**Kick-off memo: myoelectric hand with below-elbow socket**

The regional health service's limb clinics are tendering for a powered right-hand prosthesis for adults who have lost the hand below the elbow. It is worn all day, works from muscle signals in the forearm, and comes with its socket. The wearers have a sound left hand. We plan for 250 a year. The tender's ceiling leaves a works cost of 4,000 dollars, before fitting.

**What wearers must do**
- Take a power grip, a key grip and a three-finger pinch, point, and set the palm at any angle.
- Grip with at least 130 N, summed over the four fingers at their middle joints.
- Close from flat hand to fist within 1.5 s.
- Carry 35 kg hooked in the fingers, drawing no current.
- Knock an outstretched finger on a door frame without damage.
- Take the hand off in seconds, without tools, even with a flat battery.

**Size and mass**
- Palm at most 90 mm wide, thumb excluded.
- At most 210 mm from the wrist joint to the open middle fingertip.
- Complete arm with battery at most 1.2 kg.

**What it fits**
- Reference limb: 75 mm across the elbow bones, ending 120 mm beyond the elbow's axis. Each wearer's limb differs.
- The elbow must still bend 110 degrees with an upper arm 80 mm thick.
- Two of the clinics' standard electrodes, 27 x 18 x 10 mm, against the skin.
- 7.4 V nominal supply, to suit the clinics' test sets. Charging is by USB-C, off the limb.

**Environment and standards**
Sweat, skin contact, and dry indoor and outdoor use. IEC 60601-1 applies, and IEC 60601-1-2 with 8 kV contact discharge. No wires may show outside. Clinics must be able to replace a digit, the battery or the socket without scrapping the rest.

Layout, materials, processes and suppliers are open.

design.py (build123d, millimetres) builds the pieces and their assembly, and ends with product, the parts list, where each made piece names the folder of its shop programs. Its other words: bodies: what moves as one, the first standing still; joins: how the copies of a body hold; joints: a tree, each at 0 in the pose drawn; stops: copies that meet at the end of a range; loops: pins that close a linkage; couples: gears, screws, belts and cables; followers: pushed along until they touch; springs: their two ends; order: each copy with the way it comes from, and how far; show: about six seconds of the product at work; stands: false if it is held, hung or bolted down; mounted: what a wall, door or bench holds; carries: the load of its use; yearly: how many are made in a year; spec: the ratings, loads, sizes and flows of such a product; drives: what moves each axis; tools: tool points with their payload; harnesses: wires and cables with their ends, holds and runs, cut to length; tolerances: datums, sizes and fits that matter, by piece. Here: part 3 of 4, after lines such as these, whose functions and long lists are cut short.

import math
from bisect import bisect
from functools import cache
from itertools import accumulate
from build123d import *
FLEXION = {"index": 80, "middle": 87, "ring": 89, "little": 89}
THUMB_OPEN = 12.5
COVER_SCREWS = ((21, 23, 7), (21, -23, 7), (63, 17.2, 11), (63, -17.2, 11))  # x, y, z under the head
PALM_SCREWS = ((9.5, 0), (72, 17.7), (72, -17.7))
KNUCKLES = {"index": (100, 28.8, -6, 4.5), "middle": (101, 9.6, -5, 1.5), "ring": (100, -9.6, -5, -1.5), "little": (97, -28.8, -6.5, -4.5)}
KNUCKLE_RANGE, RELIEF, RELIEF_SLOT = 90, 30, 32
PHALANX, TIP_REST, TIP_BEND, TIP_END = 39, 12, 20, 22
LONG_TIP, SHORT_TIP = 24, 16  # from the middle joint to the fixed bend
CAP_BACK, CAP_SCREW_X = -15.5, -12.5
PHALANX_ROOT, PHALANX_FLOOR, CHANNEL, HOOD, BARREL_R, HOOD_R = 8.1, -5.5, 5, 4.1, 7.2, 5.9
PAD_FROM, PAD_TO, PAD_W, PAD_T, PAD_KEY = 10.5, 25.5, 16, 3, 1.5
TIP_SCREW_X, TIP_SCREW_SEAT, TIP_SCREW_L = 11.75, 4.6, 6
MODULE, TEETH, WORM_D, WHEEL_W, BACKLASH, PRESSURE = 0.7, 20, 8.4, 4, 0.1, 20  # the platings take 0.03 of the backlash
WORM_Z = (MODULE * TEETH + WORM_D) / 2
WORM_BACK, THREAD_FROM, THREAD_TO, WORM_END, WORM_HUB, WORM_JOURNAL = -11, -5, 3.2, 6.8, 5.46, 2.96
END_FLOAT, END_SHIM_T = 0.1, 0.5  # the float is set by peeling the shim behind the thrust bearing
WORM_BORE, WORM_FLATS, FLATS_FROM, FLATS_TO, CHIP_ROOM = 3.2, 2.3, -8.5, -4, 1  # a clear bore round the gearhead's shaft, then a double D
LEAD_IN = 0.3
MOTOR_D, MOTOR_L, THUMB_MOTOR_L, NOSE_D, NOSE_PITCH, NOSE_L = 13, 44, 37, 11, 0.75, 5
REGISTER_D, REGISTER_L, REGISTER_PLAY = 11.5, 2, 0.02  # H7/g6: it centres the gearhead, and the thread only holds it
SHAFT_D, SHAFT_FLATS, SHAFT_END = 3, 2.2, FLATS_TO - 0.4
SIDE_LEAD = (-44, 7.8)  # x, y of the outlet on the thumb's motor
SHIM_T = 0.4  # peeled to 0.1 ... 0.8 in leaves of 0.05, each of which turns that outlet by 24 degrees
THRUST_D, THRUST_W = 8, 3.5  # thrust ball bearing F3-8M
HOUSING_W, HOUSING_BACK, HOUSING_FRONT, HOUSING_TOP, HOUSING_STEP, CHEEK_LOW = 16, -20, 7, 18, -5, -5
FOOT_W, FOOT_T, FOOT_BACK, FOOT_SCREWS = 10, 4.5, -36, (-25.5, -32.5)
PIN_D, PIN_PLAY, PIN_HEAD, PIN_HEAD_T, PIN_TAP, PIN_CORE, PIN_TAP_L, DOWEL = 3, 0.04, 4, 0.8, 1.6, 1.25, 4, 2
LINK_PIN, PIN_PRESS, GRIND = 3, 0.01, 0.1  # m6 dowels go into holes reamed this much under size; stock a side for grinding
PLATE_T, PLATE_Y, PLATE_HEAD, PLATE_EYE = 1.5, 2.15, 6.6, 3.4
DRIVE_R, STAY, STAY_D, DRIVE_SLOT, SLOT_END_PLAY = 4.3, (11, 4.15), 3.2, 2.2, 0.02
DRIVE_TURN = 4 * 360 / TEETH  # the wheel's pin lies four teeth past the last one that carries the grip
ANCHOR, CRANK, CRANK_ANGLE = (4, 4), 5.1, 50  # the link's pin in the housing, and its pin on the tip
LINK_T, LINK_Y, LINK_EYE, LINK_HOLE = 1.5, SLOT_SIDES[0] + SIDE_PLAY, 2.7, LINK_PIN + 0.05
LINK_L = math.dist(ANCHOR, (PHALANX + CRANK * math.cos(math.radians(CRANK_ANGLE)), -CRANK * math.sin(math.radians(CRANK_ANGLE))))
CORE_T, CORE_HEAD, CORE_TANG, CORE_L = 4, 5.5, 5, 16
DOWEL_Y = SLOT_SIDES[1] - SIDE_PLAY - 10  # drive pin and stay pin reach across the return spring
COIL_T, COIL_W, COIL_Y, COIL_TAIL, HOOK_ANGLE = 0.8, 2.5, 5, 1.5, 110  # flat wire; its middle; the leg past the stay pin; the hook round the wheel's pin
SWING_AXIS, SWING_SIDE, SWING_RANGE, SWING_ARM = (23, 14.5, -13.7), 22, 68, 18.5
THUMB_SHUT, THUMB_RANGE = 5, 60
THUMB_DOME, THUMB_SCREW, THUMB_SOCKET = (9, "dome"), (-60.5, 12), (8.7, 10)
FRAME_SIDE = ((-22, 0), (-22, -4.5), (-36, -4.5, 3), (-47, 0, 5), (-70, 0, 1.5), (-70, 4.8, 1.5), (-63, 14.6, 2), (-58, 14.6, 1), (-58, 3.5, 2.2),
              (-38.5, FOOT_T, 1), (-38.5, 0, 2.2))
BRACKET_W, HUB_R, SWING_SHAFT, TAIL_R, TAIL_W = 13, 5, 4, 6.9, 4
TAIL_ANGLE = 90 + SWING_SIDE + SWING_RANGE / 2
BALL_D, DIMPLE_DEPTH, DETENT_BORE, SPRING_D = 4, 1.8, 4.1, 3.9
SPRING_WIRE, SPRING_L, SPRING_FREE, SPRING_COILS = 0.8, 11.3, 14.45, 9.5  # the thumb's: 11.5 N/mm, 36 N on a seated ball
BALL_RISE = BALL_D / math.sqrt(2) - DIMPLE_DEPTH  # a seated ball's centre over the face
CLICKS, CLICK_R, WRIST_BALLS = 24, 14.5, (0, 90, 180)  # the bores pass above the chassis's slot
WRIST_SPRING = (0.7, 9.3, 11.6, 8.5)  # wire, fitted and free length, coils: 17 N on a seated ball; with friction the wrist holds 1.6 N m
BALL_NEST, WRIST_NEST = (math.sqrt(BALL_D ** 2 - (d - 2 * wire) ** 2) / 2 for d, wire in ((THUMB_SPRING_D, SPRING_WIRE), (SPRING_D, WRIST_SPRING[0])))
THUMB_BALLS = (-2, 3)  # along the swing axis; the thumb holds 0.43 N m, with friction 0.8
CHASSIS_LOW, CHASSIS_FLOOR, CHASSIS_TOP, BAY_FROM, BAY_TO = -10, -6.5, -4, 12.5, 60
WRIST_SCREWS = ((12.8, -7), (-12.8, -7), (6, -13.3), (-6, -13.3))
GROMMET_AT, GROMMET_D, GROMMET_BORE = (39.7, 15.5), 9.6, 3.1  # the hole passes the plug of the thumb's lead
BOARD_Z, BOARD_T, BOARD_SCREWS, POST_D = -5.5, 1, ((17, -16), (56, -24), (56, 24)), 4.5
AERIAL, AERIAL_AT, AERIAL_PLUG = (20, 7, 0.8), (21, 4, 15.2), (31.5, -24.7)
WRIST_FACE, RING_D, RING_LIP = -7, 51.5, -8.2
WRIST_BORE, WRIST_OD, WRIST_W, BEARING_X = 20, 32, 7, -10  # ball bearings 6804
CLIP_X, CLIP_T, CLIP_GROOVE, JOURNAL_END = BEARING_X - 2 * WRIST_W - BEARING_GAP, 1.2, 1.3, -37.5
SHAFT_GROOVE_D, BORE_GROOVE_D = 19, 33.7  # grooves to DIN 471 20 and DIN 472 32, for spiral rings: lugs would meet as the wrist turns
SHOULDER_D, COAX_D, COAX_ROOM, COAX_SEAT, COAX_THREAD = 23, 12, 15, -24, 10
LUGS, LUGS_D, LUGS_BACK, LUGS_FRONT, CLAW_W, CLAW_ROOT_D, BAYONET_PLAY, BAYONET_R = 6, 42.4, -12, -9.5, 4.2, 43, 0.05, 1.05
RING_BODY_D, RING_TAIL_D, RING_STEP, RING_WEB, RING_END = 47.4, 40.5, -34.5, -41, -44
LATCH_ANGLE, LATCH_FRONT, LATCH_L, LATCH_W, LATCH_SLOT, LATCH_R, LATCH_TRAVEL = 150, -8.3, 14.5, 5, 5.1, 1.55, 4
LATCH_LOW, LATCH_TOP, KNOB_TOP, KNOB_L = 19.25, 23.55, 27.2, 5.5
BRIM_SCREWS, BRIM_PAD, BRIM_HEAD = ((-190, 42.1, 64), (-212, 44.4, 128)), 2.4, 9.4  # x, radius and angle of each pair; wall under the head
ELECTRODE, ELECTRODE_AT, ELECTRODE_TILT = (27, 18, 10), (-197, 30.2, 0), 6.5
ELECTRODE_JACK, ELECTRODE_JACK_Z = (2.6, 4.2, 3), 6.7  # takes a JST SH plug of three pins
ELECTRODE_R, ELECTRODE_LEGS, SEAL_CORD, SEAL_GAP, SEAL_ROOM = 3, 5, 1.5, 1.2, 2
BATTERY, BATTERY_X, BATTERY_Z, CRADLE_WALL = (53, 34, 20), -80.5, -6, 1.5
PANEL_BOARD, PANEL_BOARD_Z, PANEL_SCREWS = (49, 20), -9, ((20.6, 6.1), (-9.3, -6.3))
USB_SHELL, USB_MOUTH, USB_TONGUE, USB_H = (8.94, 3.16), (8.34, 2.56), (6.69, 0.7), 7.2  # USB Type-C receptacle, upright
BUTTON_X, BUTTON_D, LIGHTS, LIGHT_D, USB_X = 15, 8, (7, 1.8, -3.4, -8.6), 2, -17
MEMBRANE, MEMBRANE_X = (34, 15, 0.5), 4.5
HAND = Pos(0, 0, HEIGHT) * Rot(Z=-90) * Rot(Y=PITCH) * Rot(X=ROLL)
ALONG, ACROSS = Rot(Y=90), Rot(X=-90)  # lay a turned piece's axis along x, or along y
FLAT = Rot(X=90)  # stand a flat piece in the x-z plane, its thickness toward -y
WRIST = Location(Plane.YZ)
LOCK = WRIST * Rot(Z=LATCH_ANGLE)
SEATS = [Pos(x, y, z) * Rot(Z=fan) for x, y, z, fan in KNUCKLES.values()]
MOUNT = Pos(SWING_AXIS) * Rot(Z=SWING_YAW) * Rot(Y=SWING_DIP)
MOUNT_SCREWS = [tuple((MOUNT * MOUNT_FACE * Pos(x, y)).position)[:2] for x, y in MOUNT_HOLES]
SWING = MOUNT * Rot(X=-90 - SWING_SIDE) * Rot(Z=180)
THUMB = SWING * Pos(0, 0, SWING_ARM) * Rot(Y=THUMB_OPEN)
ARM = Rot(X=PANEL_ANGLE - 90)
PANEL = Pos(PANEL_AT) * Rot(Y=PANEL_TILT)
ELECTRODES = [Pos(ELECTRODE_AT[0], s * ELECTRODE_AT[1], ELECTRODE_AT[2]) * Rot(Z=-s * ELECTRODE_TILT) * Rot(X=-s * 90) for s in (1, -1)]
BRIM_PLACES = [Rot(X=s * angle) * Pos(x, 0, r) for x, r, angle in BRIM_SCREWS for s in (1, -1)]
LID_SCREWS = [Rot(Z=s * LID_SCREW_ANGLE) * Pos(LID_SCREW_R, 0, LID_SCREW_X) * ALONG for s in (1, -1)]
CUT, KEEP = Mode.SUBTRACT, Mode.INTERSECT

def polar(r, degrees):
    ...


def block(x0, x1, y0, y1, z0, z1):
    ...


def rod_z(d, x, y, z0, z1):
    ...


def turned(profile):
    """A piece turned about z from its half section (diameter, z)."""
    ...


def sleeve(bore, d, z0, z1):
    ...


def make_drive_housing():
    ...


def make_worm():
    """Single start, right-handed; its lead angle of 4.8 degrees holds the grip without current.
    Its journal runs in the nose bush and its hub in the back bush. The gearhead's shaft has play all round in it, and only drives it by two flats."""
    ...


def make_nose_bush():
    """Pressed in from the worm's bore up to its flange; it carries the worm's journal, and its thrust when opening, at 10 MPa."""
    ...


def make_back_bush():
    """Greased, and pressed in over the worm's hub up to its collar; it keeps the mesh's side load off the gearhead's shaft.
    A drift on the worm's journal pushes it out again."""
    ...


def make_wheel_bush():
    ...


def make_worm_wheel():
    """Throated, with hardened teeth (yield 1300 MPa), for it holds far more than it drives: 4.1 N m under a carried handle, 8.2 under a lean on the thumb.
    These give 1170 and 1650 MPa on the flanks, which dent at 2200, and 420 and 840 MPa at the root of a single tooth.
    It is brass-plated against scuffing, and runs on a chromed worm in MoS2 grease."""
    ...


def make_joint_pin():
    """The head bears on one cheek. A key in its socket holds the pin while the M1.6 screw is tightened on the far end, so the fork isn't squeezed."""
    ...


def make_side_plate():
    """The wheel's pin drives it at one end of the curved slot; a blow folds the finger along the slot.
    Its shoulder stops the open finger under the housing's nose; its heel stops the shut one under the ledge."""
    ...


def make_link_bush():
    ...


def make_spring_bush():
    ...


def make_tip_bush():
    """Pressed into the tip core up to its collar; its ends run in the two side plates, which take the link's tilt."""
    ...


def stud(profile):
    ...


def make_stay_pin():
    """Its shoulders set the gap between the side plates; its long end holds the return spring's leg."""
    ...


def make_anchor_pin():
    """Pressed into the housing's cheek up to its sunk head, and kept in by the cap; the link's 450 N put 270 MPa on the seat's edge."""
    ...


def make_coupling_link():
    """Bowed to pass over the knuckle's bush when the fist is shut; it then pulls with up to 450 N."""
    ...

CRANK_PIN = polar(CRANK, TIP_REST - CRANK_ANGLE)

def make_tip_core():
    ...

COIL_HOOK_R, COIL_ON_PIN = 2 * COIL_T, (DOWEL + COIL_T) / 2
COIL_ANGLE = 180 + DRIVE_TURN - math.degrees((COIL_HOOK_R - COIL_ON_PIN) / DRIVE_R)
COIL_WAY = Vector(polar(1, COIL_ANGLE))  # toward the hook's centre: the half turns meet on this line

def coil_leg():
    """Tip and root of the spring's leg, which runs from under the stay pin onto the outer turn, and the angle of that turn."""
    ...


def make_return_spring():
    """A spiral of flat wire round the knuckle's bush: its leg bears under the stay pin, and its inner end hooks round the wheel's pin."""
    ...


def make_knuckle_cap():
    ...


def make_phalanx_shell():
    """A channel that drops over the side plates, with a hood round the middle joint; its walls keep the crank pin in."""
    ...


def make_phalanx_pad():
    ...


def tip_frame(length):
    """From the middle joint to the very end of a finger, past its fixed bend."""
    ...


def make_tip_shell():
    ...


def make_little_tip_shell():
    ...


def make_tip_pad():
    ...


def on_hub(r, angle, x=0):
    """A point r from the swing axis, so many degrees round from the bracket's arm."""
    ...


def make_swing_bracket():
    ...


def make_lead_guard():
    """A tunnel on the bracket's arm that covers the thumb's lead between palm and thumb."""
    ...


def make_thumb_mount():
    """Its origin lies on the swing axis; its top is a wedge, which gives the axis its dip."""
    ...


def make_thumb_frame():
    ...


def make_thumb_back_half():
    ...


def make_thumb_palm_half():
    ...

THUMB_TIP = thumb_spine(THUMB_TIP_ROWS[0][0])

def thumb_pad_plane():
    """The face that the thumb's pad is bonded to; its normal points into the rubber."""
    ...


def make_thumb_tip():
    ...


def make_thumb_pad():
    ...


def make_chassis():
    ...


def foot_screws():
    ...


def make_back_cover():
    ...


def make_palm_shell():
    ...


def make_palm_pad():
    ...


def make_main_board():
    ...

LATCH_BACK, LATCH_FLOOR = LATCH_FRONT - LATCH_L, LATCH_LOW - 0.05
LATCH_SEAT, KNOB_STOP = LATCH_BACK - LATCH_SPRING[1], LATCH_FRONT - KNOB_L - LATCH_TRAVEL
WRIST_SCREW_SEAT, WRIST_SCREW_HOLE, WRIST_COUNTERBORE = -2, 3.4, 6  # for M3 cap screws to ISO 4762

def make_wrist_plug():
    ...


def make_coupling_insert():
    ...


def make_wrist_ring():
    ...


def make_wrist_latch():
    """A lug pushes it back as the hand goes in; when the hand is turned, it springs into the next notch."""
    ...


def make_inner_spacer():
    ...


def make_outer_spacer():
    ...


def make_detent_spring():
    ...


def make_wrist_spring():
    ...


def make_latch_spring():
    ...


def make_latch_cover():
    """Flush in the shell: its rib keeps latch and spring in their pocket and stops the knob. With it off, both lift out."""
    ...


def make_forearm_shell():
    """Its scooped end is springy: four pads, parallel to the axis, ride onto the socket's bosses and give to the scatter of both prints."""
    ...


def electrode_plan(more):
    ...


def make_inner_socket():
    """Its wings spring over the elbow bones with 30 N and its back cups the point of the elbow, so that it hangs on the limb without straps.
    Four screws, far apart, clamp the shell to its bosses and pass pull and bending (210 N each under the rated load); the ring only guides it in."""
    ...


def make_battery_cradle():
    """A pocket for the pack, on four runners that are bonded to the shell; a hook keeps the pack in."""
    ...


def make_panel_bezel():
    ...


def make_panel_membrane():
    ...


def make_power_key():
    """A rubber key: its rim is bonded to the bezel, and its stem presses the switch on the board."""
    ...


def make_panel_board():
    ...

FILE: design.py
# ---------------------------------------------------------------- bought parts
def gearmotor(length, shim=0.0, side_lead=False):
    face, step, front = HOUSING_BACK - shim, HOUSING_BACK + REGISTER_L, HOUSING_BACK + NOSE_L
    back, register = face - length, REGISTER_D - REGISTER_PLAY
    with BuildPart() as p:
        add(turned(((0, back), (MOTOR_D - 1, back), (MOTOR_D, back + 0.5), (MOTOR_D, face), (register, face), (register, step), (NOSE_D, step), (NOSE_D, front),
                    (SHAFT_D + 0.04, front), (SHAFT_D + 0.04, HOUSING_BACK), (0, HOUSING_BACK))))
        for z in (back + 4, face - 12):  # joints of encoder, motor and gearhead
            add(sleeve(MOTOR_D - 0.4, MOTOR_D + 1, z, z + 0.4), mode=CUT)
        if side_lead:
            add(block(-3.4, 3.4, 4, SIDE_LEAD[1] + 0.9, SIDE_LEAD[0] - 3.5, SIDE_LEAD[0]))
    return p.part


def gearmotor_shaft():
    with BuildPart() as p:
        add(stud(((SHAFT_D - 2 * LEAD_IN, SHAFT_END), (SHAFT_D, SHAFT_END - LEAD_IN), (SHAFT_D, HOUSING_BACK))))
        with PolarLocations(0, 2):
            add(block(SHAFT_FLATS / 2, SHAFT_D, -2, 2, FLATS_FROM - 0.5, SHAFT_END), mode=CUT)
    return p.part


def screw(d, length, head_d, head_h, key, sunk=False):
    """The origin lies on the face that bears; a countersunk screw's on the top of its head."""
    head = ((d, -head_h), (head_d, 0), (0, 0)) if sunk else ((d, 0), (head_d, 0), (head_d, 0.7 * head_h), (head_d - 0.6 * head_h, head_h), (0, head_h))
    with BuildPart() as p:
        add(turned(((0, -length), (0.8 * d, -length), (d, 0.1 * d - length), *head)))
        with BuildSketch(Plane.XY.offset(head[-1][1])):
            RegularPolygon(key / 2, 6, major_radius=False)
        extrude(amount=-0.6 * head_h, mode=CUT)
    return p.part


def dowel(d, length):
    return turned(((0, 0), (0.8 * d, 0), (d, 0.1 * d), (d, length - 0.1 * d), (0.8 * d, length), (0, length)))


def retaining_ring(bore, d):
    with BuildPart() as p:
        add(sleeve(bore, d, -CLIP_T, 0))
        add(block(0, d, -1.5, 1.5, -2, 1), mode=CUT)
    return p.part


def usb_receptacle():
    with BuildPart() as p:
        with BuildSketch():
            SlotOverall(*USB_SHELL, rotation=90)
        extrude(amount=USB_H)
        with BuildSketch(Plane.XY.offset(1)):
            SlotOverall(*USB_MOUTH, rotation=90)
        extrude(amount=USB_H, mode=CUT)
        with BuildSketch(Plane.XY.offset(1)):
            Rectangle(*USB_TONGUE, rotation=90)
        extrude(amount=4.45)
    return p.part


def electrode():
    length, width, height = ELECTRODE
    with BuildPart() as p:
        with BuildSketch(Plane.XY.offset(0.5)):
            RectangleRounded(length, width, ELECTRODE_R)
        extrude(amount=height - 0.5)
        chamfer(p.edges().group_by(Axis.Z)[-1], 1.5)
        with BuildSketch():
            with GridLocations(9, 0, 3, 1):
                RectangleRounded(4, 12, 1)
        extrude(amount=0.5)
        with Locations(((length - ELECTRODE_JACK[0]) / 2, 0, ELECTRODE_JACK_Z)):
            Box(*ELECTRODE_JACK, mode=CUT)
        for s in (1, -1):  # suspension legs
            add(block(-length / 2 - 3, length / 2 + 3, s * 5 - 1, s * 5 + 1, ELECTRODE_LEGS, ELECTRODE_LEGS + 1.5))
    return p.part


def electrode_seal():
    path = electrode_plan(SEAL_GAP / 2).outer_wire()
    with BuildPart() as p:
        with BuildSketch(Plane(path @ 0, z_dir=path % 0)):
            Circle(SEAL_CORD / 2)
        sweep(path=path)
    return p.part


def battery():
    with BuildPart() as p:
        Box(*BATTERY)
        fillet(p.edges().filter_by(Axis.X), 3)
    return p.part


# ---------------------------------------------------------------- where the moving pieces stand
def linkage(flexion):
    """For a knuckle angle: the middle joint's angle, and the slope of the coupling link."""
    joint = Vector(*polar(PHALANX, -flexion))
    span = Vector(*ANCHOR) - joint
    crank = math.degrees(math.atan2(span.Y, span.X) + math.acos((span.length ** 2 + CRANK ** 2 - LINK_L ** 2) / (2 * span.length * CRANK)))
    link = joint + Vector(*polar(CRANK, crank)) - Vector(*ANCHOR)
    return 360 - crank - flexion - CRANK_ANGLE + TIP_REST, -math.degrees(math.atan2(link.Y, link.X))


ANGLES = list(FLEXION.values())
DRIVES = [*SEATS, THUMB]
WHEEL_ANGLES = [*ANGLES, -90 - THUMB_OPEN]
WHEELS = [d * Rot(Y=a) for d, a in zip(DRIVES, WHEEL_ANGLES)]
GEARS = [*(w * Rot(Y=-DRIVE_TURN) for w in WHEELS[:4]), WHEELS[4]]
MOTORS = [d * Pos(0, 0, WORM_Z) * ALONG for d in DRIVES]
WORMS = [m * Rot(Z=-TEETH * a) for m, a in zip(MOTORS, WHEEL_ANGLES)]
PHALANGES = WHEELS[:4]
MIDDLES = [p * Pos(PHALANX, 0, 0) for p in PHALANGES]
TIPS = [m * Rot(Y=linkage(a)[0]) for m, a in zip(MIDDLES, ANGLES)]
TIP_ENDS = [t * tip_frame(length) for t, length in zip(TIPS, (LONG_TIP, LONG_TIP, LONG_TIP, SHORT_TIP))]
LINKS = [s * Pos(ANCHOR[0], 0, ANCHOR[1]) * Rot(Y=linkage(a)[1]) for s, a in zip(SEATS, ANGLES)]
PIN_SIDES = (1, 1, -1, -1, 1, 1, 1, -1, -1)  # the screws face the nearer edge of the hand
PINS = [f * Rot(X=-90 * s) * Pos(0, 0, -HOUSING_W / 2) for f, s in zip(DRIVES + MIDDLES, PIN_SIDES)]
DETENTS = [*(WRIST * Pos(*polar(CLICK_R, a), WRIST_FACE + BALL_RISE) for a in WRIST_BALLS),
           *(MOUNT * Rot(X=90) * Pos(x, 0, HUB_R + BALL_RISE) for x in THUMB_BALLS)]
LATCH = LOCK * Pos((LATCH_LOW + LATCH_TOP) / 2, 0, 0)
WRIST_BEARINGS = (BEARING_X - WRIST_W, CLIP_X)
UNDER = Rot(X=180)


def at(frame, *point):
    """A point of a frame in the hand, in the product's frame."""
    return [round(v, 4) for v in (HAND * frame * Pos(*point or (0, 0, 0))).position]


def way(frame, *direction):
    return [round(v, 6) for v in ((HAND * frame * Pos(*direction)).position - (HAND * frame).position).normalized()]


if __name__ == "__main__":
    housing, worm, wheel, pin, plate = make_drive_housing(), make_worm(), make_worm_wheel(), make_joint_pin(), make_side_plate()
    link_bush, spring_bush, tip_bush, link, core = make_link_bush(), make_spring_bush(), make_tip_bush(), make_coupling_link(), make_tip_core()
    cap, phalanx, phalanx_pad, tip, tip_pad = make_knuckle_cap(), make_phalanx_shell(), make_phalanx_pad(), make_tip_shell(), make_tip_pad()
    return_spring, detent_spring, ball = make_return_spring(), make_detent_spring(), Solid.make_sphere(BALL_D / 2)
    motor, shaft = gearmotor(MOTOR_L), gearmotor_shaft()
    thrust_cage = sleeve(SHAFT_D + 0.2, THRUST_D, WORM_BACK - THRUST_W, WORM_BACK - 1)
    thrust_washer = sleeve(SHAFT_D, THRUST_D - 0.2, WORM_BACK - 1, WORM_BACK)
    end_shim, wheel_bush = sleeve(SHAFT_D + 0.2, THRUST_D, WORM_BACK - THRUST_W - END_SHIM_T, WORM_BACK - THRUST_W), make_wheel_bush()
    nose_bush, back_bush, anchor_pin, stay_pin, wrist_spring = make_nose_bush(), make_back_bush(), make_anchor_pin(), make_stay_pin(), make_wrist_spring()
    wrist_inner = sleeve(WRIST_BORE, 23.8, 0, WRIST_W)
    wrist_outer = turned(((23.9, 0.3), (28.4, 0.3), (28.4, 0), (WRIST_OD, 0), (WRIST_OD, WRIST_W), (28.4, WRIST_W), (28.4, WRIST_W - 0.3), (23.9, WRIST_W - 0.3)))
    coax_socket = turned(((0, COAX_SEAT + 2), (COAX_D + 2, COAX_SEAT + 2), (COAX_D + 2, COAX_SEAT), (COAX_D - 0.06, COAX_SEAT), (COAX_D - 0.06, JOURNAL_END),
                          (4.5, JOURNAL_END), (4.5, COAX_SEAT - 1), (0, COAX_SEAT - 1)))
    coax_plug = turned(((0, COAX_SEAT - 1.5), (3.5, COAX_SEAT - 1.5), (4.46, COAX_SEAT - 2.5), (4.46, RING_WEB + 2), (COAX_THREAD, RING_WEB + 2),
                        (COAX_THREAD, RING_END), (16, RING_END), (16, RING_END - 3), (0, RING_END - 3)))
    crank_pin, drive_pin, tip_screw = dowel(LINK_PIN, 10), dowel(DOWEL, 10), screw(2, TIP_SCREW_L, 3.8, 2, 1.5)
    pin_screw, cap_screw = screw(PIN_TAP, 3, PIN_HEAD, PIN_HEAD_T, 1.3), screw(2, 3, PIN_HEAD, PIN_HEAD_T, 1.5)
    foot_screw = screw(2.5, 8, 5.6, 1.55, 1.5, sunk=True)
    latch_screw, screw_2x8, board_screw = screw(2, 6, PIN_HEAD, PIN_HEAD_T, 1.5), screw(2, 8, 3.8, 2, 1.5), screw(2, 5, 4, 1.6, 1.5)
    short_cover_screw, long_cover_screw = screw(2, 16, 3.8, 2, 1.5), screw(2, 20, 3.8, 2, 1.5)
    wrist_screw, brim_screw, panel_screw = screw(3, 10, 5.5, 3, 2.5), screw(4, 6, 7.6, 2.2, 2.5) + sleeve(6, BRIM_HEAD, 0, 0.8), screw(2.2, 6.5, 4.2, 1.8, 1.5)
    insert_m2, insert_m4, seal = sleeve(2, 3, -3, 0), sleeve(4, 5, -4, 0), electrode_seal()
    web = CHASSIS_FLOOR - CHASSIS_LOW
    grommet = turned(((GROMMET_BORE, -0.5), (GROMMET_BORE + 1, -1), (GROMMET_D + 1.5, -1), (GROMMET_D + 1.5, 0), (GROMMET_D + 0.1, 0), (GROMMET_D + 0.1, web),
                      (GROMMET_D + 1.5, web), (GROMMET_D + 0.5, web + 0.8), (GROMMET_D - 1, web + 0.8), (GROMMET_D - 2, 2), (GROMMET_BORE, 2)))
    aerial = block(-AERIAL[0] / 2, AERIAL[0] / 2, -AERIAL[1] / 2, AERIAL[1] / 2, -AERIAL[2], 0)
    light_pipe = rod_z(LIGHT_D, 0, 0, -6.4, 0)

    assembly = Compound(children=[
        HAND * ARM * make_forearm_shell(),  # Forearm shell-1
        HAND * ARM * make_inner_socket(),  # Inner socket-1
        *[HAND * ARM * e * electrode() for e in ELECTRODES],  # Electrode
        *[HAND * ARM * e * Pos(0, 0, ELECTRODE_LEGS - SEAL_ROOM / 2) * seal for e in ELECTRODES],  # Electrode seal
        *[HAND * ARM * b * Pos(0, 0, -BRIM_PAD) * insert_m4 for b in BRIM_PLACES],  # Brim insert
        *[HAND * ARM * b * brim_screw for b in BRIM_PLACES],  # Brim screw
        HAND * ARM * Pos(0, 0, BATTERY_Z) * make_battery_cradle(),  # Battery cradle-1
        HAND * ARM * Pos(BATTERY_X, 0, BATTERY_Z) * battery(),  # Battery-1
        HAND * ARM * PANEL * make_panel_bezel(),  # Panel bezel-1
        HAND * ARM * PANEL * Pos(0, 0, -MEMBRANE[2]) * make_panel_membrane(),  # Panel membrane-1
        HAND * ARM * PANEL * Pos(BUTTON_X, 0, 0) * make_power_key(),  # Power key-1
        *[HAND * ARM * PANEL * Pos(x, 0, 0) * light_pipe for x in LIGHTS],  # Light pipe
        HAND * ARM * PANEL * Pos(0, 0, PANEL_BOARD_Z) * make_panel_board(),  # Panel board-1
        HAND * ARM * PANEL * Pos(USB_X, 0, PANEL_BOARD_Z + BOARD_T) * usb_receptacle(),  # USB receptacle-1
        *[HAND * ARM * PANEL * Pos(x, y, PANEL_BOARD_Z) * UNDER * panel_screw for x, y in PANEL_SCREWS],  # Panel screw
        HAND * LOCK * make_wrist_ring(),  # Wrist ring-1
        HAND * LOCK * make_wrist_latch(),  # Wrist latch-1
        HAND * LATCH * Pos(0, 0, LATCH_SEAT) * make_latch_spring(),  # Latch spring-1
        HAND * LOCK * make_latch_cover(),  # Latch cover-1
        *[HAND * LOCK * s * latch_screw for s in LID_SCREWS],  # Latch screw
        HAND * WRIST * coax_plug,  # Coaxial plug-1
        HAND * LOCK * make_coupling_insert(),  # Coupling insert-1
        *[HAND * WRIST * Pos(0, 0, x) * wrist_outer for x in WRIST_BEARINGS],  # Wrist bearing outer
        *[HAND * WRIST * Pos(0, 0, x) * wrist_inner for x in WRIST_BEARINGS],  # Wrist bearing inner
        HAND * WRIST * Pos(0, 0, CLIP_X + WRIST_W) * make_outer_spacer(),  # Outer spacer-1
        HAND * WRIST * Pos(0, 0, CLIP_X + WRIST_W) * make_inner_spacer(),  # Inner spacer-1
        HAND * WRIST * Pos(0, 0, CLIP_X) * retaining_ring(28.6, BORE_GROOVE_D),  # Bore circlip-1
        HAND * WRIST * Pos(0, 0, CLIP_X) * retaining_ring(SHAFT_GROOVE_D, 23.6),  # Shaft circlip-1
        HAND * WRIST * make_wrist_plug(),  # Wrist plug-1
        HAND * WRIST * coax_socket,  # Coaxial socket-1
        *[HAND * d * ball for d in DETENTS],  # Detent ball
        *[HAND * d * Pos(0, 0, WRIST_NEST) * wrist_spring for d in DETENTS[:3]],  # Wrist spring
        *[HAND * d * Pos(0, 0, BALL_NEST) * detent_spring for d in DETENTS[3:]],  # Detent spring
        *[HAND * WRIST * Pos(y, z, WRIST_SCREW_SEAT) * UNDER * wrist_screw for y, z in WRIST_SCREWS],  # Wrist screw
        HAND * make_chassis(),  # Chassis-1
        HAND * Pos(*GROMMET_AT, CHASSIS_LOW) * grommet,  # Grommet-1
        HAND * Pos(0, 0, BOARD_Z) * make_main_board(),  # Main board-1
        *[HAND * Pos(x, y, BOARD_Z + BOARD_T) * board_screw for x, y in BOARD_SCREWS],  # Board screw
        HAND * make_back_cover(),  # Back cover-1
        HAND * Pos(AERIAL_AT) * Rot(Z=90) * aerial,  # Aerial-1
        *[HAND * Pos(p) * short_cover_screw for p in COVER_SCREWS[:2]],  # Short cover screw
        *[HAND * Pos(p) * long_cover_screw for p in COVER_SCREWS[2:]],  # Long cover screw
        HAND * make_palm_shell(),  # Palm shell-1
        HAND * make_palm_pad(),  # Palm pad-1
        *[HAND * Pos(x, y, CHASSIS_LOW) * insert_m2 for x, y in PALM_SCREWS],  # Palm insert
        *[HAND * Pos(x, y, CHASSIS_TOP - 1) * screw_2x8 for x, y in PALM_SCREWS],  # Palm screw
        *[HAND * d * housing for d in DRIVES],  # Drive housing
        *[HAND * m * motor for m in MOTORS[:4]],  # Gearmotor
        *[HAND * w * shaft for w in WORMS[:4]],  # Gearmotor shaft
        HAND * MOTORS[4] * gearmotor(THUMB_MOTOR_L, SHIM_T, side_lead=True),  # Thumb gearmotor-1
        HAND * WORMS[4] * shaft,  # Thumb gearmotor shaft-1
        HAND * MOTORS[4] * sleeve(REGISTER_D + 0.1, MOTOR_D + 0.5, HOUSING_BACK - SHIM_T, HOUSING_BACK),  # Motor shim-1
        *[HAND * m * end_shim for m in MOTORS],  # End shim
        *[HAND * m * thrust_cage for m in MOTORS],  # Thrust bearing cage
        *[HAND * m * thrust_washer for m in MOTORS],  # Thrust bearing washer
        *[HAND * m * nose_bush for m in MOTORS],  # Nose bush
        *[HAND * m * back_bush for m in MOTORS],  # Back bush
        *[HAND * w * worm for w in WORMS],  # Worm
        *[HAND * w * ACROSS * wheel for w in GEARS],  # Worm wheel
        *[HAND * w * ACROSS * wheel_bush for w in GEARS],  # Wheel bush
        *[HAND * w * Pos(-DRIVE_R, DOWEL_Y, 0) * ACROSS * drive_pin for w in GEARS[:4]],  # Drive pin
        HAND * GEARS[4] * Pos(-DRIVE_R, DOWEL_Y, 0) * ACROSS * dowel(DOWEL, 10),  # Shear pin-1
        *[HAND * p * pin for p in PINS],  # Joint pin
        *[HAND * p * Pos(0, 0, HOUSING_W) * pin_screw for p in PINS],  # Pin screw
        *[HAND * Pos(x, y, CHASSIS_LOW) * UNDER * foot_screw for x, y in foot_screws()],  # Foot screw
        *[HAND * THUMB * Pos(x, 0, FRAME_SIDE[1][1]) * UNDER * foot_screw for x in FOOT_SCREWS],  # Foot screw
        *[HAND * s * cap for s in SEATS],  # Knuckle cap
        *[HAND * s * Pos(CAP_SCREW_X, 0, WORM_Z) * Rot(X=a) * Pos(0, 0, HOUSING_W / 2) * cap_screw for s in SEATS for a in (-90, 90)],  # Cap screw
        *[HAND * p * Pos(0, y, 0) * FLAT * plate for p in PHALANGES for y in (-PLATE_Y, PLATE_Y + PLATE_T)],  # Side plate
        *[HAND * p * ACROSS * Pos(0, 0, -PLATE_Y - PLATE_T) * link_bush for p in PHALANGES],  # Link bush
        *[HAND * p * FLAT * Pos(0, 0, -PLATE_Y - PLATE_T) * spring_bush for p in PHALANGES],  # Spring bush
        *[HAND * p * Pos(STAY[0], 0, STAY[1]) * ACROSS * stay_pin for p in PHALANGES],  # Stay pin
        *[HAND * p * Pos(0, COIL_Y, 0) * FLAT * return_spring for p in PHALANGES],  # Return spring
        *[HAND * p * phalanx for p in PHALANGES],  # Phalanx shell
        *[HAND * p * Pos((PAD_FROM + PAD_TO) / 2, 0, PHALANX_FLOOR) * phalanx_pad for p in PHALANGES],  # Phalanx pad
        *[HAND * k * Pos(0, LINK_Y + LINK_T, 0) * FLAT * link for k in LINKS],  # Coupling link
        *[HAND * k * ACROSS * anchor_pin for k in LINKS],  # Anchor pin
        *[HAND * t * Pos(CRANK_PIN[0], LINK_Y, CRANK_PIN[1]) * ACROSS * crank_pin for t in TIPS],  # Crank pin
        *[HAND * t * Pos(0, CORE_T / 2, 0) * FLAT * core for t in TIPS],  # Tip core
        *[HAND * t * ACROSS * tip_bush for t in TIPS],  # Tip bush
        *[HAND * t * tip for t in TIPS[:3]],  # Tip shell
        HAND * TIPS[3] * make_little_tip_shell(),  # Little tip shell-1
        *[HAND * t * tip_pad for t in TIP_ENDS],  # Tip pad
        *[HAND * t * Pos(TIP_SCREW_X, 0, TIP_SCREW_SEAT) * tip_screw for t in TIPS],  # Tip screw
        HAND * MOUNT * make_thumb_mount(),  # Thumb mount-1
        *[HAND * Pos(x, y, CHASSIS_FLOOR) * foot_screw for x, y in MOUNT_SCREWS],  # Mount screw
        HAND * SWING * Pos(-10, 0, 0) * ALONG * dowel(SWING_SHAFT, 20),  # Swing shaft-1
        HAND * SWING * make_swing_bracket(),  # Swing bracket-1
        HAND * SWING * Rot(X=-TAIL_ANGLE) * Pos(0, 0, TAIL_R) * rod_z(2, 0, 0, 0, 1),  # Magnet-1
        HAND * SWING * make_lead_guard(),  # Lead guard-1
        HAND * THUMB * make_thumb_frame(),  # Thumb frame-1
        HAND * THUMB * make_thumb_back_half(),  # Thumb back half-1
        HAND * THUMB * make_thumb_palm_half(),  # Thumb palm half-1
        HAND * THUMB * make_thumb_tip(),  # Thumb tip-1
        HAND * THUMB * Location(thumb_pad_plane()) * make_thumb_pad(),  # Thumb pad-1
        *[HAND * THUMB * Pos(THUMB_SCREW[0], 0, THUMB_SCREW[1]) * Rot(X=a) * Pos(0, 0, 8.3) * screw_2x8 for a in (-90, 90)],  # Thumb screw
    ])


# ---------------------------------------------------------------- the product
ALU, STEEL, STRIP, BRONZE, NYLON, GRIP = "aluminium 7075-T6", "stainless steel 420", "stainless spring steel 301", "phosphor bronze", "PA12", "rubber NBR"
BLACK, ANODISED, SOFT, SKIN = "#2a2b2e plastic", "#222326 anodised aluminium", "#26272a rubber", "#dcab83 paint"
MADE = {
    "Forearm shell": (NYLON, SKIN), "Inner socket": (NYLON, BLACK), "Battery cradle": (NYLON, BLACK), "Panel bezel": (NYLON, BLACK),
    "Panel membrane": ("PC", "#35373c plastic"), "Power key": (GRIP, "light grey rubber"), "Panel board": ("FR4", "green plastic"),
    "Wrist ring": ("aluminium 6061-T6", "aluminium"), "Coupling insert": (STEEL, "stainless steel"), "Wrist plug": (ALU, "aluminium"),
    "Wrist latch": (STEEL, "blackened steel"), "Latch spring": ("stainless steel 304", "stainless steel"), "Wrist spring": ("stainless steel 304", "stainless steel"),
    "Inner spacer": ("aluminium 6061-T6", "aluminium"), "Outer spacer": ("aluminium 6061-T6", "aluminium"),
    "Nose bush": (BRONZE, "bronze"), "Back bush": (BRONZE, "bronze"), "Anchor pin": (STEEL, "stainless steel"), "Stay pin": (STEEL, "blackened steel"),
    "Detent spring": ("stainless steel 304", "stainless steel"), "Chassis": (ALU, ANODISED), "Main board": ("FR4", "green plastic"),
    "Back cover": (NYLON, BLACK), "Palm shell": (NYLON, BLACK), "Palm pad": (GRIP, SOFT),
    "Drive housing": (ALU, ANODISED), "Worm": (STEEL, "chrome"), "Worm wheel": (STEEL, "brass"), "Wheel bush": (BRONZE, "bronze"),
    "Joint pin": (STEEL, "stainless steel"), "Latch cover": (NYLON, SKIN),
    "Knuckle cap": (NYLON, BLACK), "Side plate": (STRIP, "blackened steel"), "Link bush": (BRONZE, "bronze"), "Spring bush": (BRONZE, "bronze"),
    "Return spring": (STRIP, "blackened steel"), "Phalanx shell": (NYLON, BLACK), "Phalanx pad": (GRIP, SOFT),
    "Coupling link": (STRIP, "stainless steel"), "Tip core": (ALU, ANODISED), "Tip bush": (BRONZE, "bronze"),
    "Tip shell": (NYLON, BLACK), "Little tip shell": (NYLON, BLACK), "Tip pad": (GRIP, SOFT),
    "Thumb mount": (ALU, ANODISED), "Swing bracket": (STEEL, "blackened steel"), "Lead guard": (NYLON, BLACK), "Thumb frame": (ALU, ANODISED),
    "Thumb back half": (NYLON, BLACK), "Thumb palm half": (NYLON, BLACK), "Thumb tip": (NYLON, BLACK), "Thumb pad": (GRIP, SOFT)}
STANDARD = {
    "Brim insert": "INSERT M4x4", "Panel screw": "TAPPING 2.2x6.5", "Wrist bearing outer": "BEARING 6804",
    "Wrist bearing inner": "BEARING 6804", "Detent ball": "BALL 4", "Wrist screw": "ISO4762 M3x10", "Board screw": "ISO7045 M2x5",
    "Short cover screw": "ISO4762 M2x16", "Long cover screw": "ISO4762 M2x20", "Palm insert": "INSERT M2x3", "Palm screw": "ISO4762 M2x8",
    "Tip screw": "ISO4762 M2x6",
    "Foot screw": "ISO10642 M2.5x8", "Mount screw": "ISO10642 M2.5x8", "Swing shaft": "ISO2338 4x20", "Magnet": "MAGNET 2x1",
    "Thumb screw": "ISO4762 M2x8"}


def thread(male, d, pitch, z0, z1):
    return [{"male": male, "d": d, "pitch": pitch, "from": [0, 0, z0], "to": [0, 0, z1]}]


def unit(name, grams, finish="steel", material="steel", **more):
    return {"bought": name, "grams": grams, "finish": finish, "material": material, **more}


MOTOR = "coreless DC motor 13x28 7.4 V 10 W 16000 rpm 6.2 mNm in intermittent duty, with 64:1 planetary gearbox and magnetic encoder"
THUMB_MOTOR = "coreless DC motor 13x21 7.4 V 6 W 16000 rpm 3.6 mNm in intermittent duty, with 96:1 planetary gearbox, magnetic encoder and side lead"
COAX = "coaxial slip ring plug for prosthetic wrists, 4 contacts, 12 V 7 A"
THRUST = "thrust ball bearing F3-8M 3x8x3.5"
NOSE_THREAD = thread(True, NOSE_D, NOSE_PITCH, HOUSING_BACK + REGISTER_L, HOUSING_BACK + NOSE_L)
pieces = {
    **{name: {"folder": name.lower().replace(" ", "_"), "material": m, "finish": f} for name, (m, f) in MADE.items()},
    **{name: {"bought": size} for name, size in STANDARD.items()},
    "Gearmotor": unit(MOTOR, 30, threads=NOSE_THREAD), "Gearmotor shaft": unit(MOTOR, 0.8),
    "Thumb gearmotor": unit(THUMB_MOTOR, 25, threads=NOSE_THREAD), "Thumb gearmotor shaft": unit(THUMB_MOTOR, 0.8),
    "Thrust bearing cage": unit(THRUST, 0.6), "Thrust bearing washer": unit(THRUST, 0.3),
    "Motor shim": unit("laminated shim washer 11.6x13.5x0.8, leaves of 0.05", 0.12, "stainless steel", "stainless steel 304"),
    "End shim": unit("laminated shim washer 3.2x8x1, leaves of 0.05", 0.17, "stainless steel", "stainless steel 304"),
    # It holds the thumb's wheel up to 12 N m, 150 N at the pad; a harder blow shears it before the teeth break, and the clinic drives a new one in.
    "Shear pin": unit("unhardened dowel pin ISO 2338 2 m6 x 10, stainless A1", 0.25, "stainless steel", "stainless steel 303"),
    "Brim screw": unit("flanged button head screw ISO 7380-2 M4x6", 1.4, "blackened steel", "stainless steel 304", threads=thread(True, 4, 0.7, 0, -6)),
    "Latch screw": unit("wafer head screw M2x6", 0.2, "stainless steel", "stainless steel 304", threads=thread(True, 2, 0.4, 0, -6)),
    "Aerial": unit("self-adhesive 2.4 GHz aerial 20x7 with 0.81 coaxial lead and U.FL plug", 0.5, "black plastic", "FR4"),
    "Electrode seal": unit("silicone O-ring 25x1.5", 0.18, "grey rubber", "silicone"),
    "Drive pin": unit("hardened dowel pin ISO 8734 2 m6 x 10, stainless C1", 0.25, "stainless steel", STEEL),
    "Crank pin": unit("hardened dowel pin ISO 8734 3 m6 x 10, stainless C1", 0.55, "stainless steel", STEEL),
    "Pin screw": unit("wafer head screw M1.6x3", 0.11, "stainless steel", "stainless steel 304", threads=thread(True, PIN_TAP, 0.35, 0, -3)),
    "Cap screw": unit("wafer head screw M2x3", 0.14, "blackened steel", "stainless steel 304", threads=thread(True, 2, 0.4, 0, -3)),
    "Bore circlip": unit("spiral circlip without lugs for a DIN 472 32 groove", 2.2, "stainless steel", STRIP, flexible=True),
    "Shaft circlip": unit("spiral circlip without lugs for a DIN 471 20 groove", 1.3, "stainless steel", STRIP, flexible=True),
    "Coaxial plug": unit(COAX, 5, "brass", "brass", threads=thread(True, COAX_THREAD, 0.75, RING_END, RING_WEB + 2)),
    "Coaxial socket": unit(COAX, 4, "black plastic", "PBT-GF30"),
    "Electrode": unit("myoelectric electrode 27x18x10, 5 to 19 V, 90 to 450 Hz", 4.4, "grey plastic", "ABS"),
    "Battery": unit("lithium-polymer battery 2S 7.4 V 2000 mAh 7 A with protection, balancer and thermistor", 78, "blue plastic", "battery"),
    "USB receptacle": unit("USB-C receptacle, upright, 5 V 3 A", 0.9, "stainless steel", "stainless steel 304"),
    "Grommet": unit("slit strain relief grommet for a 3/8 inch hole", 0.3, "black rubber", "rubber"),
    "Light pipe": unit("light pipe 2x6.4", 0.03, "white plastic", "PC")}
# Against sweat, the standard balls, pins and screws are stainless too, the screws of class A2-70
for name in ("Detent ball", "Swing shaft", *(n for n in STANDARD if n.endswith("screw"))):
    pieces[name]["finish"] = "stainless steel"

O = Location()
X, Y, Z, BACK, ULNAR, DOWN = (1, 0, 0), (0, 1, 0), (0, 0, 1), (-1, 0, 0), (0, -1, 0), (0, 0, -1)


def copies(name, *numbers):
    return [f"{name}-{k}" for k in numbers]


def of(k, *names):
    return [f"{name}-{k}" for name in names]


def put(what, frame=None, direction=Z, travel=25):
    step = {"put": [what] if isinstance(what, str) else what}
    return step if frame is None else {**step, "from": way(frame, *direction), "travel": travel}


def led(what, frame, *moves):
    """Put in by several straight moves, listed from its place outward."""
    return {"put": [what], "path": [[math.hypot(*move) * v for v in way(frame, *move)] for move in moves]}


def group(name, *steps):
    return {"group": name, "steps": list(steps)}


def hinge(name, on, moves, frame, axis, **more):
    return {"name": name, "type": "hinge", "on": on, "moves": moves, "at": at(frame), "axis": way(frame, *axis), **more}

bodies = {
    "forearm": ["Forearm shell-1"],
    "latch": ["Wrist latch-1"],
    "coupling": [*of(1, "Coupling insert", "Outer spacer", "Bore circlip"), *copies("Wrist bearing outer", 1, 2)],
    "palm": [*of(1, "Wrist plug", "Coaxial socket", "Inner spacer", "Shaft circlip", "Chassis", "Grommet", "Main board", "Back cover", "Aerial"),
             *of(1, "Palm shell", "Palm pad", "Thumb mount", "Swing shaft"),
             *(c for k in (1, 2) for c in of(k, "Wrist bearing inner", "Detent spring", "Short cover screw", "Long cover screw", "Mount screw")),
             *(c for k in (1, 2, 3) for c in of(k, "Board screw", "Palm insert", "Palm screw", "Wrist spring")), *copies("Wrist screw", 1, 2, 3, 4)],
    "thumb bracket": ["Swing bracket-1", "Magnet-1", "Lead guard-1", "Worm wheel-5", "Wheel bush-5", "Shear pin-1"],
    "thumb": [*of(1, "Motor shim", "Thumb frame", "Thumb back half", "Thumb palm half", "Thumb tip", "Thumb pad"), *copies("Thumb screw", 1, 2)]}
joints = [
    {"name": "latch", "type": "slide", "on": "forearm", "moves": "latch", "at": at(LATCH, 0, 0, LATCH_FRONT - LATCH_L / 2), "axis": way(O, *BACK), "range": [0, LATCH_TRAVEL]},
    {"name": "release", "type": "turn-slide", "on": "forearm", "moves": "coupling", "at": at(O, LUGS_BACK, 0, 0), "axis": way(O, *X), "comes_out": True,
     "range": {"turn": [0, 180 / LUGS], "slide": [0, 32]}, "after": {"latch": LATCH_TRAVEL, "release.turn": 180 / LUGS}, "holds_by": ["Wrist latch-1", "Coupling insert-1"]},
    hinge("wrist", "coupling", "palm", Pos(BEARING_X - WRIST_W, 0, 0), X, holds_by=["Detent ball-1", "Coupling insert-1"]),
    hinge("thumb swing", "palm", "thumb bracket", SWING, X, range=[0, SWING_RANGE], holds_by=["Detent ball-4", "Swing bracket-1"], after={"thumb": 40}),
    hinge("thumb", "thumb bracket", "thumb", THUMB, Y, range=[THUMB_SHUT - THUMB_OPEN, THUMB_SHUT + THUMB_RANGE - THUMB_OPEN],
          after={"index": -FLEXION["index"]})]
stops = [{"joint": "thumb swing", "at": end, "between": ["Swing bracket-1", "Chassis-1"]} for end in (0, SWING_RANGE)]
stops += [{"joint": "latch", "at": end, "between": ["Wrist latch-1", other]} for end, other in ((0, "Wrist ring-1"), (LATCH_TRAVEL, "Latch cover-1"))]
# Dowels are pressed down onto a stop in the anvil, and get retaining compound as well
joins = [
    # The bezel is bedded in silicone, which is cut to change the panel board.
    *([a + "-1", b + "-1", "glue"] for a, b in (
        ("Wrist ring", "Forearm shell"), ("Battery cradle", "Forearm shell"), ("Panel bezel", "Forearm shell"),
        ("Panel membrane", "Panel bezel"), ("Power key", "Panel bezel"), ("Palm pad", "Palm shell"), ("Magnet", "Swing bracket"),
        ("Thumb pad", "Thumb tip"), ("Lead guard", "Swing bracket"), ("Coaxial socket", "Wrist plug"), ("Aerial", "Back cover"))),
    ["Thumb palm half-1", "Thumb back half-1", "snap"], ["Battery-1", "Battery cradle-1", "snap"],
    # "glue" on a thread is thread locker, which a key undoes; the other screws in metal get it too
    ["Coaxial plug-1", "Wrist ring-1", "glue"], *([*of(k, "Pin screw", "Joint pin"), "glue"] for k in range(1, 10)),
    *([c, "Panel bezel-1", "glue"] for c in copies("Light pipe", 1, 2, 3, 4)),
    *([c, "Inner socket-1", "glue"] for c in copies("Electrode", 1, 2)),  # silicone on the suspension legs
    *([c, "Inner socket-1", "press"] for c in copies("Brim insert", 1, 2, 3, 4)),
    *([c, "Palm shell-1", "press"] for c in copies("Palm insert", 1, 2, 3)),
    ["USB receptacle-1", "Panel board-1", "solder"], ["Swing shaft-1", "Thumb mount-1", "press"], ["Shear pin-1", "Swing bracket-1", "press"]]
loops, couples, drives, springs, followers, tools, order = [], [], [], [], [], [], []

# Sprung balls click into the coupling insert and into the thumb bracket's hub.
for k, frame in enumerate(DETENTS, 1):
    name = f"detent {k}"
    bodies[name] = [f"Detent ball-{k}"]
    joints.append({"name": name, "type": "slide", "on": "palm", "moves": name, "at": at(frame), "axis": way(frame, *Z), "range": [0, 1.1]})
    followers.append({"joint": name, "between": [f"Detent ball-{k}", "Coupling insert-1" if k < 4 else "Swing bracket-1"], "toward": -1})
    spring, nest, length = (f"Wrist spring-{k}", WRIST_NEST, WRIST_SPRING[1]) if k < 4 else (f"Detent spring-{k - 3}", BALL_NEST, SPRING_L)
    springs.append({"copy": spring, "from": ["palm", at(frame, 0, 0, nest + length)], "to": [name, at(frame, 0, 0, nest)]})
springs.append({"copy": "Latch spring-1", "from": ["forearm", at(LATCH, 0, 0, LATCH_SEAT)], "to": ["latch", at(LATCH, 0, 0, LATCH_BACK)]})

# The worms pass 27% at a friction of 0.15 in the mesh and 0.1 in the greased bronze bushes; fresh grease gives more.
# A finger's drive: 6.2 mN m x 64 x 0.73 x 20 x 0.27 = 1.56 N m at 1.4 A, and 1.8 at its limit of 1.65 A; 16000 rpm / 1280 = 75 degrees a second.
# The thumb's: 3.6 mN m x 96 x 0.7 x 20 x 0.27 = 1.3 N m, and 2.2 at its limit of 1.4 A. Without current the worms hold, in place of a brake.
FINGER_RATING, THUMB_RATING = {"rated": 1.55, "peak": 1.8, "speed": 75}, {"rated": 1.3, "peak": 2.2, "speed": 50}
DIGITS = [*KNUCKLES, "thumb"]
CASES = [*copies("Gearmotor", 1, 2, 3, 4), "Thumb gearmotor-1"]
for k, (name, frame, case) in enumerate(zip(DIGITS, DRIVES, CASES), 1):
    carrier, wheel_pin = ("palm", f"Drive pin-{k}") if k < 5 else ("thumb", "Shear pin-1")
    output = case.replace("-", " shaft-")
    bodies[carrier] += [case, *of(k, "Drive housing", "End shim", "Thrust bearing cage", "Nose bush", "Back bush", "Joint pin", "Pin screw"), *copies("Foot screw", 2 * k - 1, 2 * k)]
    bodies[f"{name} worm"] = [output, *of(k, "Worm", "Thrust bearing washer")]
    joints.append(hinge(f"{name} worm", carrier, f"{name} worm", MOTORS[k - 1], Z))
    couples.append({"follows": f"{name} worm", "drive": name, "ratio": -TEETH if k < 5 else TEETH, "between": of(k, "Worm", "Worm wheel")})
    drives.append({"joint": name, "by": [case, output], **(FINGER_RATING if k < 5 else THUMB_RATING), "brake": False})
    joins += [[wheel_pin, f"Worm wheel-{k}", "press"], [*of(k, "Wheel bush", "Worm wheel"), "press"], [*of(k, "Nose bush", "Drive housing"), "press"],
              [*of(k, "Back bush", "Drive housing"), "press"], [case, f"Drive housing-{k}", "glue"]]  # thread locker
    order += [
        group(f"{name} motor", put([case, output]), *([put("Motor shim-1", frame, X, 30)] if k == 5 else []), put(f"End shim-{k}", frame, X),
              put(of(k, "Thrust bearing cage", "Thrust bearing washer"), frame, X)),
        group(f"{name} drive", put(f"Drive housing-{k}"), *(put(c, frame, BACK, 45) for c in of(k, "Nose bush", "Worm", "Back bush")),
              put(f"@{name} motor", frame, BACK, 45))]

# Four fingers: the wheel drives the phalanx through its pin, and the link curls the tip.
for k, (name, flexion) in enumerate(FLEXION.items(), 1):
    seat, lever, end = SEATS[k - 1], PHALANGES[k - 1], TIPS[k - 1]
    plates, cap_screws = (copies(piece, 2 * k - 1, 2 * k) for piece in ("Side plate", "Cap screw"))
    bushes = of(k, "Link bush", "Spring bush")
    shell, middle_pin, middle_screw = f"Tip shell-{k}" if k < 4 else "Little tip shell-1", *of(k + 5, "Joint pin", "Pin screw")
    (bend_0, slope_0), (bend, slope), (bend_1, slope_1) = linkage(0), linkage(flexion), linkage(KNUCKLE_RANGE)
    bodies["palm"] += [*of(k, "Knuckle cap", "Anchor pin"), *cap_screws]
    bodies[f"{name} wheel"] = of(k, "Worm wheel", "Wheel bush", "Drive pin")
    bodies[f"{name} phalanx"] = [*plates, *bushes, *of(k, "Stay pin", "Return spring", "Phalanx shell", "Phalanx pad"), middle_pin, middle_screw]
    bodies[f"{name} tip"] = [shell, *of(k, "Tip core", "Tip bush", "Crank pin", "Tip pad", "Tip screw")]
    bodies[f"{name} link"] = [f"Coupling link-{k}"]
    joints += [
        hinge(name, "palm", f"{name} wheel", seat, Y, range=[-flexion, KNUCKLE_RANGE - flexion]),
        hinge(f"{name} relief", f"{name} wheel", f"{name} phalanx", seat, Y, range=[0, RELIEF], after={name: -50}),  # near shut, the palm ends it sooner
        hinge(f"{name} middle joint", f"{name} phalanx", f"{name} tip", end, Y, range=[math.floor(bend_0 - bend), math.ceil(bend_1 - bend)]),
        hinge(f"{name} link", "palm", f"{name} link", LINKS[k - 1] * Pos(0, LINK_Y + LINK_T / 2, 0), Y, range=[math.floor(slope_0 - slope), math.ceil(slope_1 - slope)])]
    loops.append({"between": [f"{name} link", f"{name} tip"], "at": at(end, CRANK_PIN[0], LINK_Y + LINK_T / 2, CRANK_PIN[1]), "axis": way(seat, *Y)})
    followers.append({"joint": f"{name} relief", "between": [plates[0], f"Drive pin-{k}"], "toward": -1})
    leg, hook = coil_leg()[0], COIL_WAY * DRIVE_R + Vector(polar(COIL_HOOK_R, COIL_ANGLE - 180 - HOOK_ANGLE))
    springs.append({"copy": f"Return spring-{k}", "from": [f"{name} phalanx", at(lever, leg.X, COIL_Y, leg.Y)], "to": [f"{name} wheel", at(lever, hook.X, COIL_Y, hook.Y)]})
    tools.append({"on": f"Phalanx shell-{k}", "at": at(lever, PHALANX, 0, -BARREL_R), "payload_kg": 3.8})
    joins += [*([b, p, "press"] for b, p in zip(bushes, plates)), *([f"Stay pin-{k}", p, "press"] for p in plates),
              *([f"Phalanx shell-{k}", c, "glue"] for c in (*plates, f"Phalanx pad-{k}")), *([shell, c, "glue"] for c in of(k, "Tip pad", "Tip core")),
              *([c, f"Tip core-{k}", "press"] for c in of(k, "Tip bush", "Crank pin")), [*of(k, "Anchor pin", "Drive housing"), "press"]]
    order += [
        group(f"{name} tip", put(f"Tip core-{k}"), put(of(k, "Tip bush", "Crank pin"), end, ULNAR, 12)),
        group(f"{name} fingertip", put(shell), put(f"Tip pad-{k}", TIP_ENDS[k - 1], X)),
        group(f"{name} wheel", put(f"Worm wheel-{k}"), put(of(k, "Wheel bush", "Drive pin"), seat, Y, 12)),
        group(f"{name} lever", put(plates[0]), put(bushes[0], seat, ULNAR, 8), put(f"Stay pin-{k}", seat, Y, 12), put(f"@{name} wheel", seat, Y, 12),
              put(f"@{name} tip", seat, Y, 12), put(plates[1], seat, Y, 12), put(bushes[1], seat, Y, 8), put(f"Return spring-{k}", seat, Y, 8),
              put(f"Coupling link-{k}", seat, ULNAR, 8), put(f"Phalanx shell-{k}", lever, Z), put(middle_pin, PINS[k + 4], DOWN),
              put(middle_screw, PINS[k + 4], Z, 8), put(f"Phalanx pad-{k}", lever, DOWN, 4)),
        group(f"{name} finger", put(f"@{name} drive"), put(f"@{name} lever", seat, DOWN, 30), put(f"Anchor pin-{k}", seat, ULNAR, 8),
              put(f"Knuckle cap-{k}", seat, Z, 30), put(f"Joint pin-{k}", PINS[k - 1], DOWN), put(f"Pin screw-{k}", PINS[k - 1], Z, 8),
              put(cap_screws[0], seat, Y, 8), put(cap_screws[1], seat, ULNAR, 8))]

tools.append({"on": "Thumb tip-1", "at": at(THUMB * THUMB_TIP, 12, 0, 0), "payload_kg": 2.5})
order += [
    group("thumb wheel", put("Worm wheel-5"), put("Wheel bush-5", SWING, Y, 12)),
    group("thumb bracket", put("Swing bracket-1"), put("Magnet-1", SWING, on_hub(1, TAIL_ANGLE), 5), put("@thumb wheel", SWING, Z), put("Shear pin-1", SWING, Y),
          put("Lead guard-1", SWING, BACK, 10)),
    group("thumb", put("@thumb drive"), put("Thumb frame-1", THUMB, DOWN), put(copies("Foot screw", 9, 10), THUMB, DOWN, 12),
          put("@thumb bracket", THUMB, DOWN), put("Joint pin-5", PINS[4], DOWN), put("Pin screw-5", PINS[4], Z, 8)),
    group("thumb module", put("Thumb mount-1"), put(copies("Detent spring", 1, 2), MOUNT, Y), put(copies("Detent ball", 4, 5), MOUNT, Y),
          put("@thumb", MOUNT, Y, 30), put("Swing shaft-1", MOUNT, BACK)),
    group("back cover", put("Back cover-1"), put("Aerial-1", O, DOWN)),
    group("thumb tip", put("Thumb tip-1"), put("Thumb pad-1", THUMB, DOWN, 10)),
    group("palm cover", put("Palm shell-1"), put(copies("Palm insert", 1, 2, 3), O, Z, 15), put("Palm pad-1", O, DOWN)),
    group("hand", put("Wrist plug-1"), put("Coaxial socket-1", O, X, 40), put("Chassis-1", O, X, 10), put(copies("Wrist screw", 1, 2, 3, 4), O, BACK, 40),
          put("@thumb module", O, DOWN, 30), put(copies("Mount screw", 1, 2), O, Z, 15), put("Grommet-1", O, DOWN, 6),
          put("Main board-1", O, Z, 30), put(copies("Board screw", 1, 2, 3), O, Z, 12),
          *(step for k, name in enumerate(KNUCKLES, 1) for step in (
              led(f"@{name} finger", SEATS[k - 1], (0, 0, 2.5), (80, 0, 0)), put(copies("Foot screw", 2 * k - 1, 2 * k), O, DOWN, 10))),
          led("@palm cover", O, (0, 0, -7.5), (0, -5, -8.5), (0, -85, 0)), put(copies("Palm screw", 1, 2, 3), O, Z, 30),
          *(led(f"@{name} fingertip", end, (10, 0, 0), (0, 0, 20)) for name, end in zip(KNUCKLES, TIPS)),
          *(put(f"Tip screw-{k}", end, Z, 14) for k, end in enumerate(TIPS, 1)),
          put("Thumb back half-1", THUMB, Y, 20), put("Thumb palm half-1", THUMB, ULNAR, 20), put("@thumb tip", THUMB, BACK, 25),
          put("Thumb screw-1", THUMB, Y, 14), put("Thumb screw-2", THUMB, ULNAR, 14),
          put("@back cover", O, Z, 35), put([*copies("Short cover screw", 1, 2), *copies("Long cover screw", 1, 2)], O, Z, 30),
          put(copies("Wrist spring", 1, 2, 3), O, BACK, 45), put(copies("Detent ball", 1, 2, 3), O, BACK, 35), put("Coupling insert-1", O, BACK, 35),
          put(of(1, "Wrist bearing outer", "Wrist bearing inner"), O, BACK, 35), put(of(1, "Outer spacer", "Inner spacer"), O, BACK),
          put(of(2, "Wrist bearing outer", "Wrist bearing inner"), O, BACK),
          put("Shaft circlip-1", O, BACK, 8), put("Bore circlip-1", O, BACK, 8)),
    group("panel board", put("Panel board-1"), put("USB receptacle-1", ARM * PANEL, Z, 5)),
    group("panel", put("Panel bezel-1"), put("Panel membrane-1", ARM * PANEL, Z, 5), put(["Power key-1", *copies("Light pipe", 1, 2, 3, 4)], ARM * PANEL, Z, 10),
          put("@panel board", ARM * PANEL, DOWN, 12), put(copies("Panel screw", 1, 2), ARM * PANEL, DOWN, 15)),
    group("socket", put("Inner socket-1"), *(put(f"Brim insert-{k}", ARM * b, Z, 10) for k, b in enumerate(BRIM_PLACES, 1)),
          *(put(c, ARM * e, Z, 15) for k, e in enumerate(ELECTRODES, 1) for c in of(k, "Electrode seal", "Electrode"))),
    group("ring", put("Wrist ring-1"), put("Coaxial plug-1", O, BACK)),
    put("Forearm shell-1"), put("@ring", O, X, 45),
    *(put(c, LOCK, X, 12) for c in of(1, "Wrist latch", "Latch spring", "Latch cover")), *(put(f"Latch screw-{k}", LOCK * s, Z, 8) for k, s in enumerate(LID_SCREWS, 1)),
    put("Battery cradle-1", O, BACK, 175), put("Battery-1", O, BACK, 175), put("@panel", ARM * PANEL, Z),
    put("@socket", O, BACK, 95), *(put(f"Brim screw-{k}", ARM * b, Z, 10) for k, b in enumerate(BRIM_PLACES, 1)),
    {**put("@hand", O, X, 35), "turn": {"at": at(O), "axis": way(O, *X), "angle": 180 / LUGS}, "aside": {"Wrist latch-1": [LATCH_TRAVEL * v for v in way(O, *BACK)]}}]

# Electrics
#   PACK / VBAT  7.4 V from the battery, 7 A at most; 5 A fuse and USB-C charger on the panel board.
#   VBUS         5 V behind a resettable 2 A fuse and a surge diode, from a charger to IEC 60601-1 (two means of patient protection);
#                the boost charger draws 1.5 A at most and charges with 0.8 A. While it is there, Q3 holds the main switch off.
#   D+ / D-      from the USB-C receptacle through the TVS array U4 to the charger, which asks the port what it may draw.
#   CC1 / CC2    clamped by a second TVS array, right behind the receptacle.
#   VM           VBAT behind the main switch Q1, which the power key works: off, it cuts drives and electrodes.
#                2.5 A in use, 5.7 A for a moment; through the coaxial slip plug of the wrist to the main board.
#   VE           VM behind a 50 mA resettable fuse, for the electrodes.
#   +3V3         60 mA from the main board's regulator, for controller, radio, Hall sensors and encoders.
#   Motors       a DRV8213 bridge each, limited to 1.65 A (thumb 1.4 A) for the half second of a grip; stalled, the bridges chop, and draw
#                less than half of that from VM. Motor and encoder share an eight-wire lead to J1 ... J5. The worms need no brake.
#   Radio        a coaxial lead from J7 to the aerial under the back cover, clear of motors and chassis.
#   Electrodes   three-wire leads from the panel board, which go in with it and are plugged to the electrodes while the socket is right out
#                of the shell; their slack lies ahead of its dome. The signals pass the wrist to the controller's analogue inputs.
def socket(board, ref, **more):
    return {"board": f"{board} board-1", "ref": ref, **more}


def outlet(copy, frame, point, out, row, pitch):
    return {"on": copy, "by": "lead", "at": at(frame, *point), "out": way(frame, *out), "row": way(frame, *row), "pitch": pitch}


def harness(name, after, unit_end, board_end, via, wires, holds=None, **cover):
    return {"name": name, "after": after, "ends": {"unit": unit_end, "board": board_end}, "holds": holds or {}, "runs": [{"via": ["unit", *via, "board"], **cover}],
            "wires": [[net, f"unit.{pin}", f"board.{pin}", size, amps] for pin, (net, size, amps) in enumerate(wires, 1)]}


def motor_wires(k, limit):
    """Two wires and contacts share each pole: 0.83 A each at a finger's limit, of the 1 A that they bear."""
    return [*[(f"M{k}A", "AWG30 red silicone", limit / 2)] * 2, *[(f"M{k}B", "AWG30 black silicone", limit / 2)] * 2, ("+3V3", "AWG32 orange silicone", 0.01),
            ("GND", "AWG32 brown silicone", 0.01), (f"ENC{k}A", "AWG32 yellow silicone", 0.001), (f"ENC{k}B", "AWG32 white silicone", 0.001)]


WRIST_WIRES = [*[("VM", "AWG26 red silicone", 1.25)] * 2, *[("GND", "AWG26 black silicone", 1.25)] * 2,  # two pins each bear the peak
               ("EMG1", "AWG28 yellow silicone", 0.001), ("EMG2", "AWG28 white silicone", 0.001)]
PACK_WIRES = [("PACK", "AWG22 red silicone", 2.5), ("NTC", "AWG22 white silicone", 0.001), ("GND", "AWG22 black silicone", 2.5)]
FINGER_LEADS = (23, 23, 21, 20)
ELECTRODE_LEAD = ((-170, 35, 0), (-150, 31, -6), (-130, 25, -12), (-116, 24, -2), (-124, 24, 13), (-142, 22, 24))
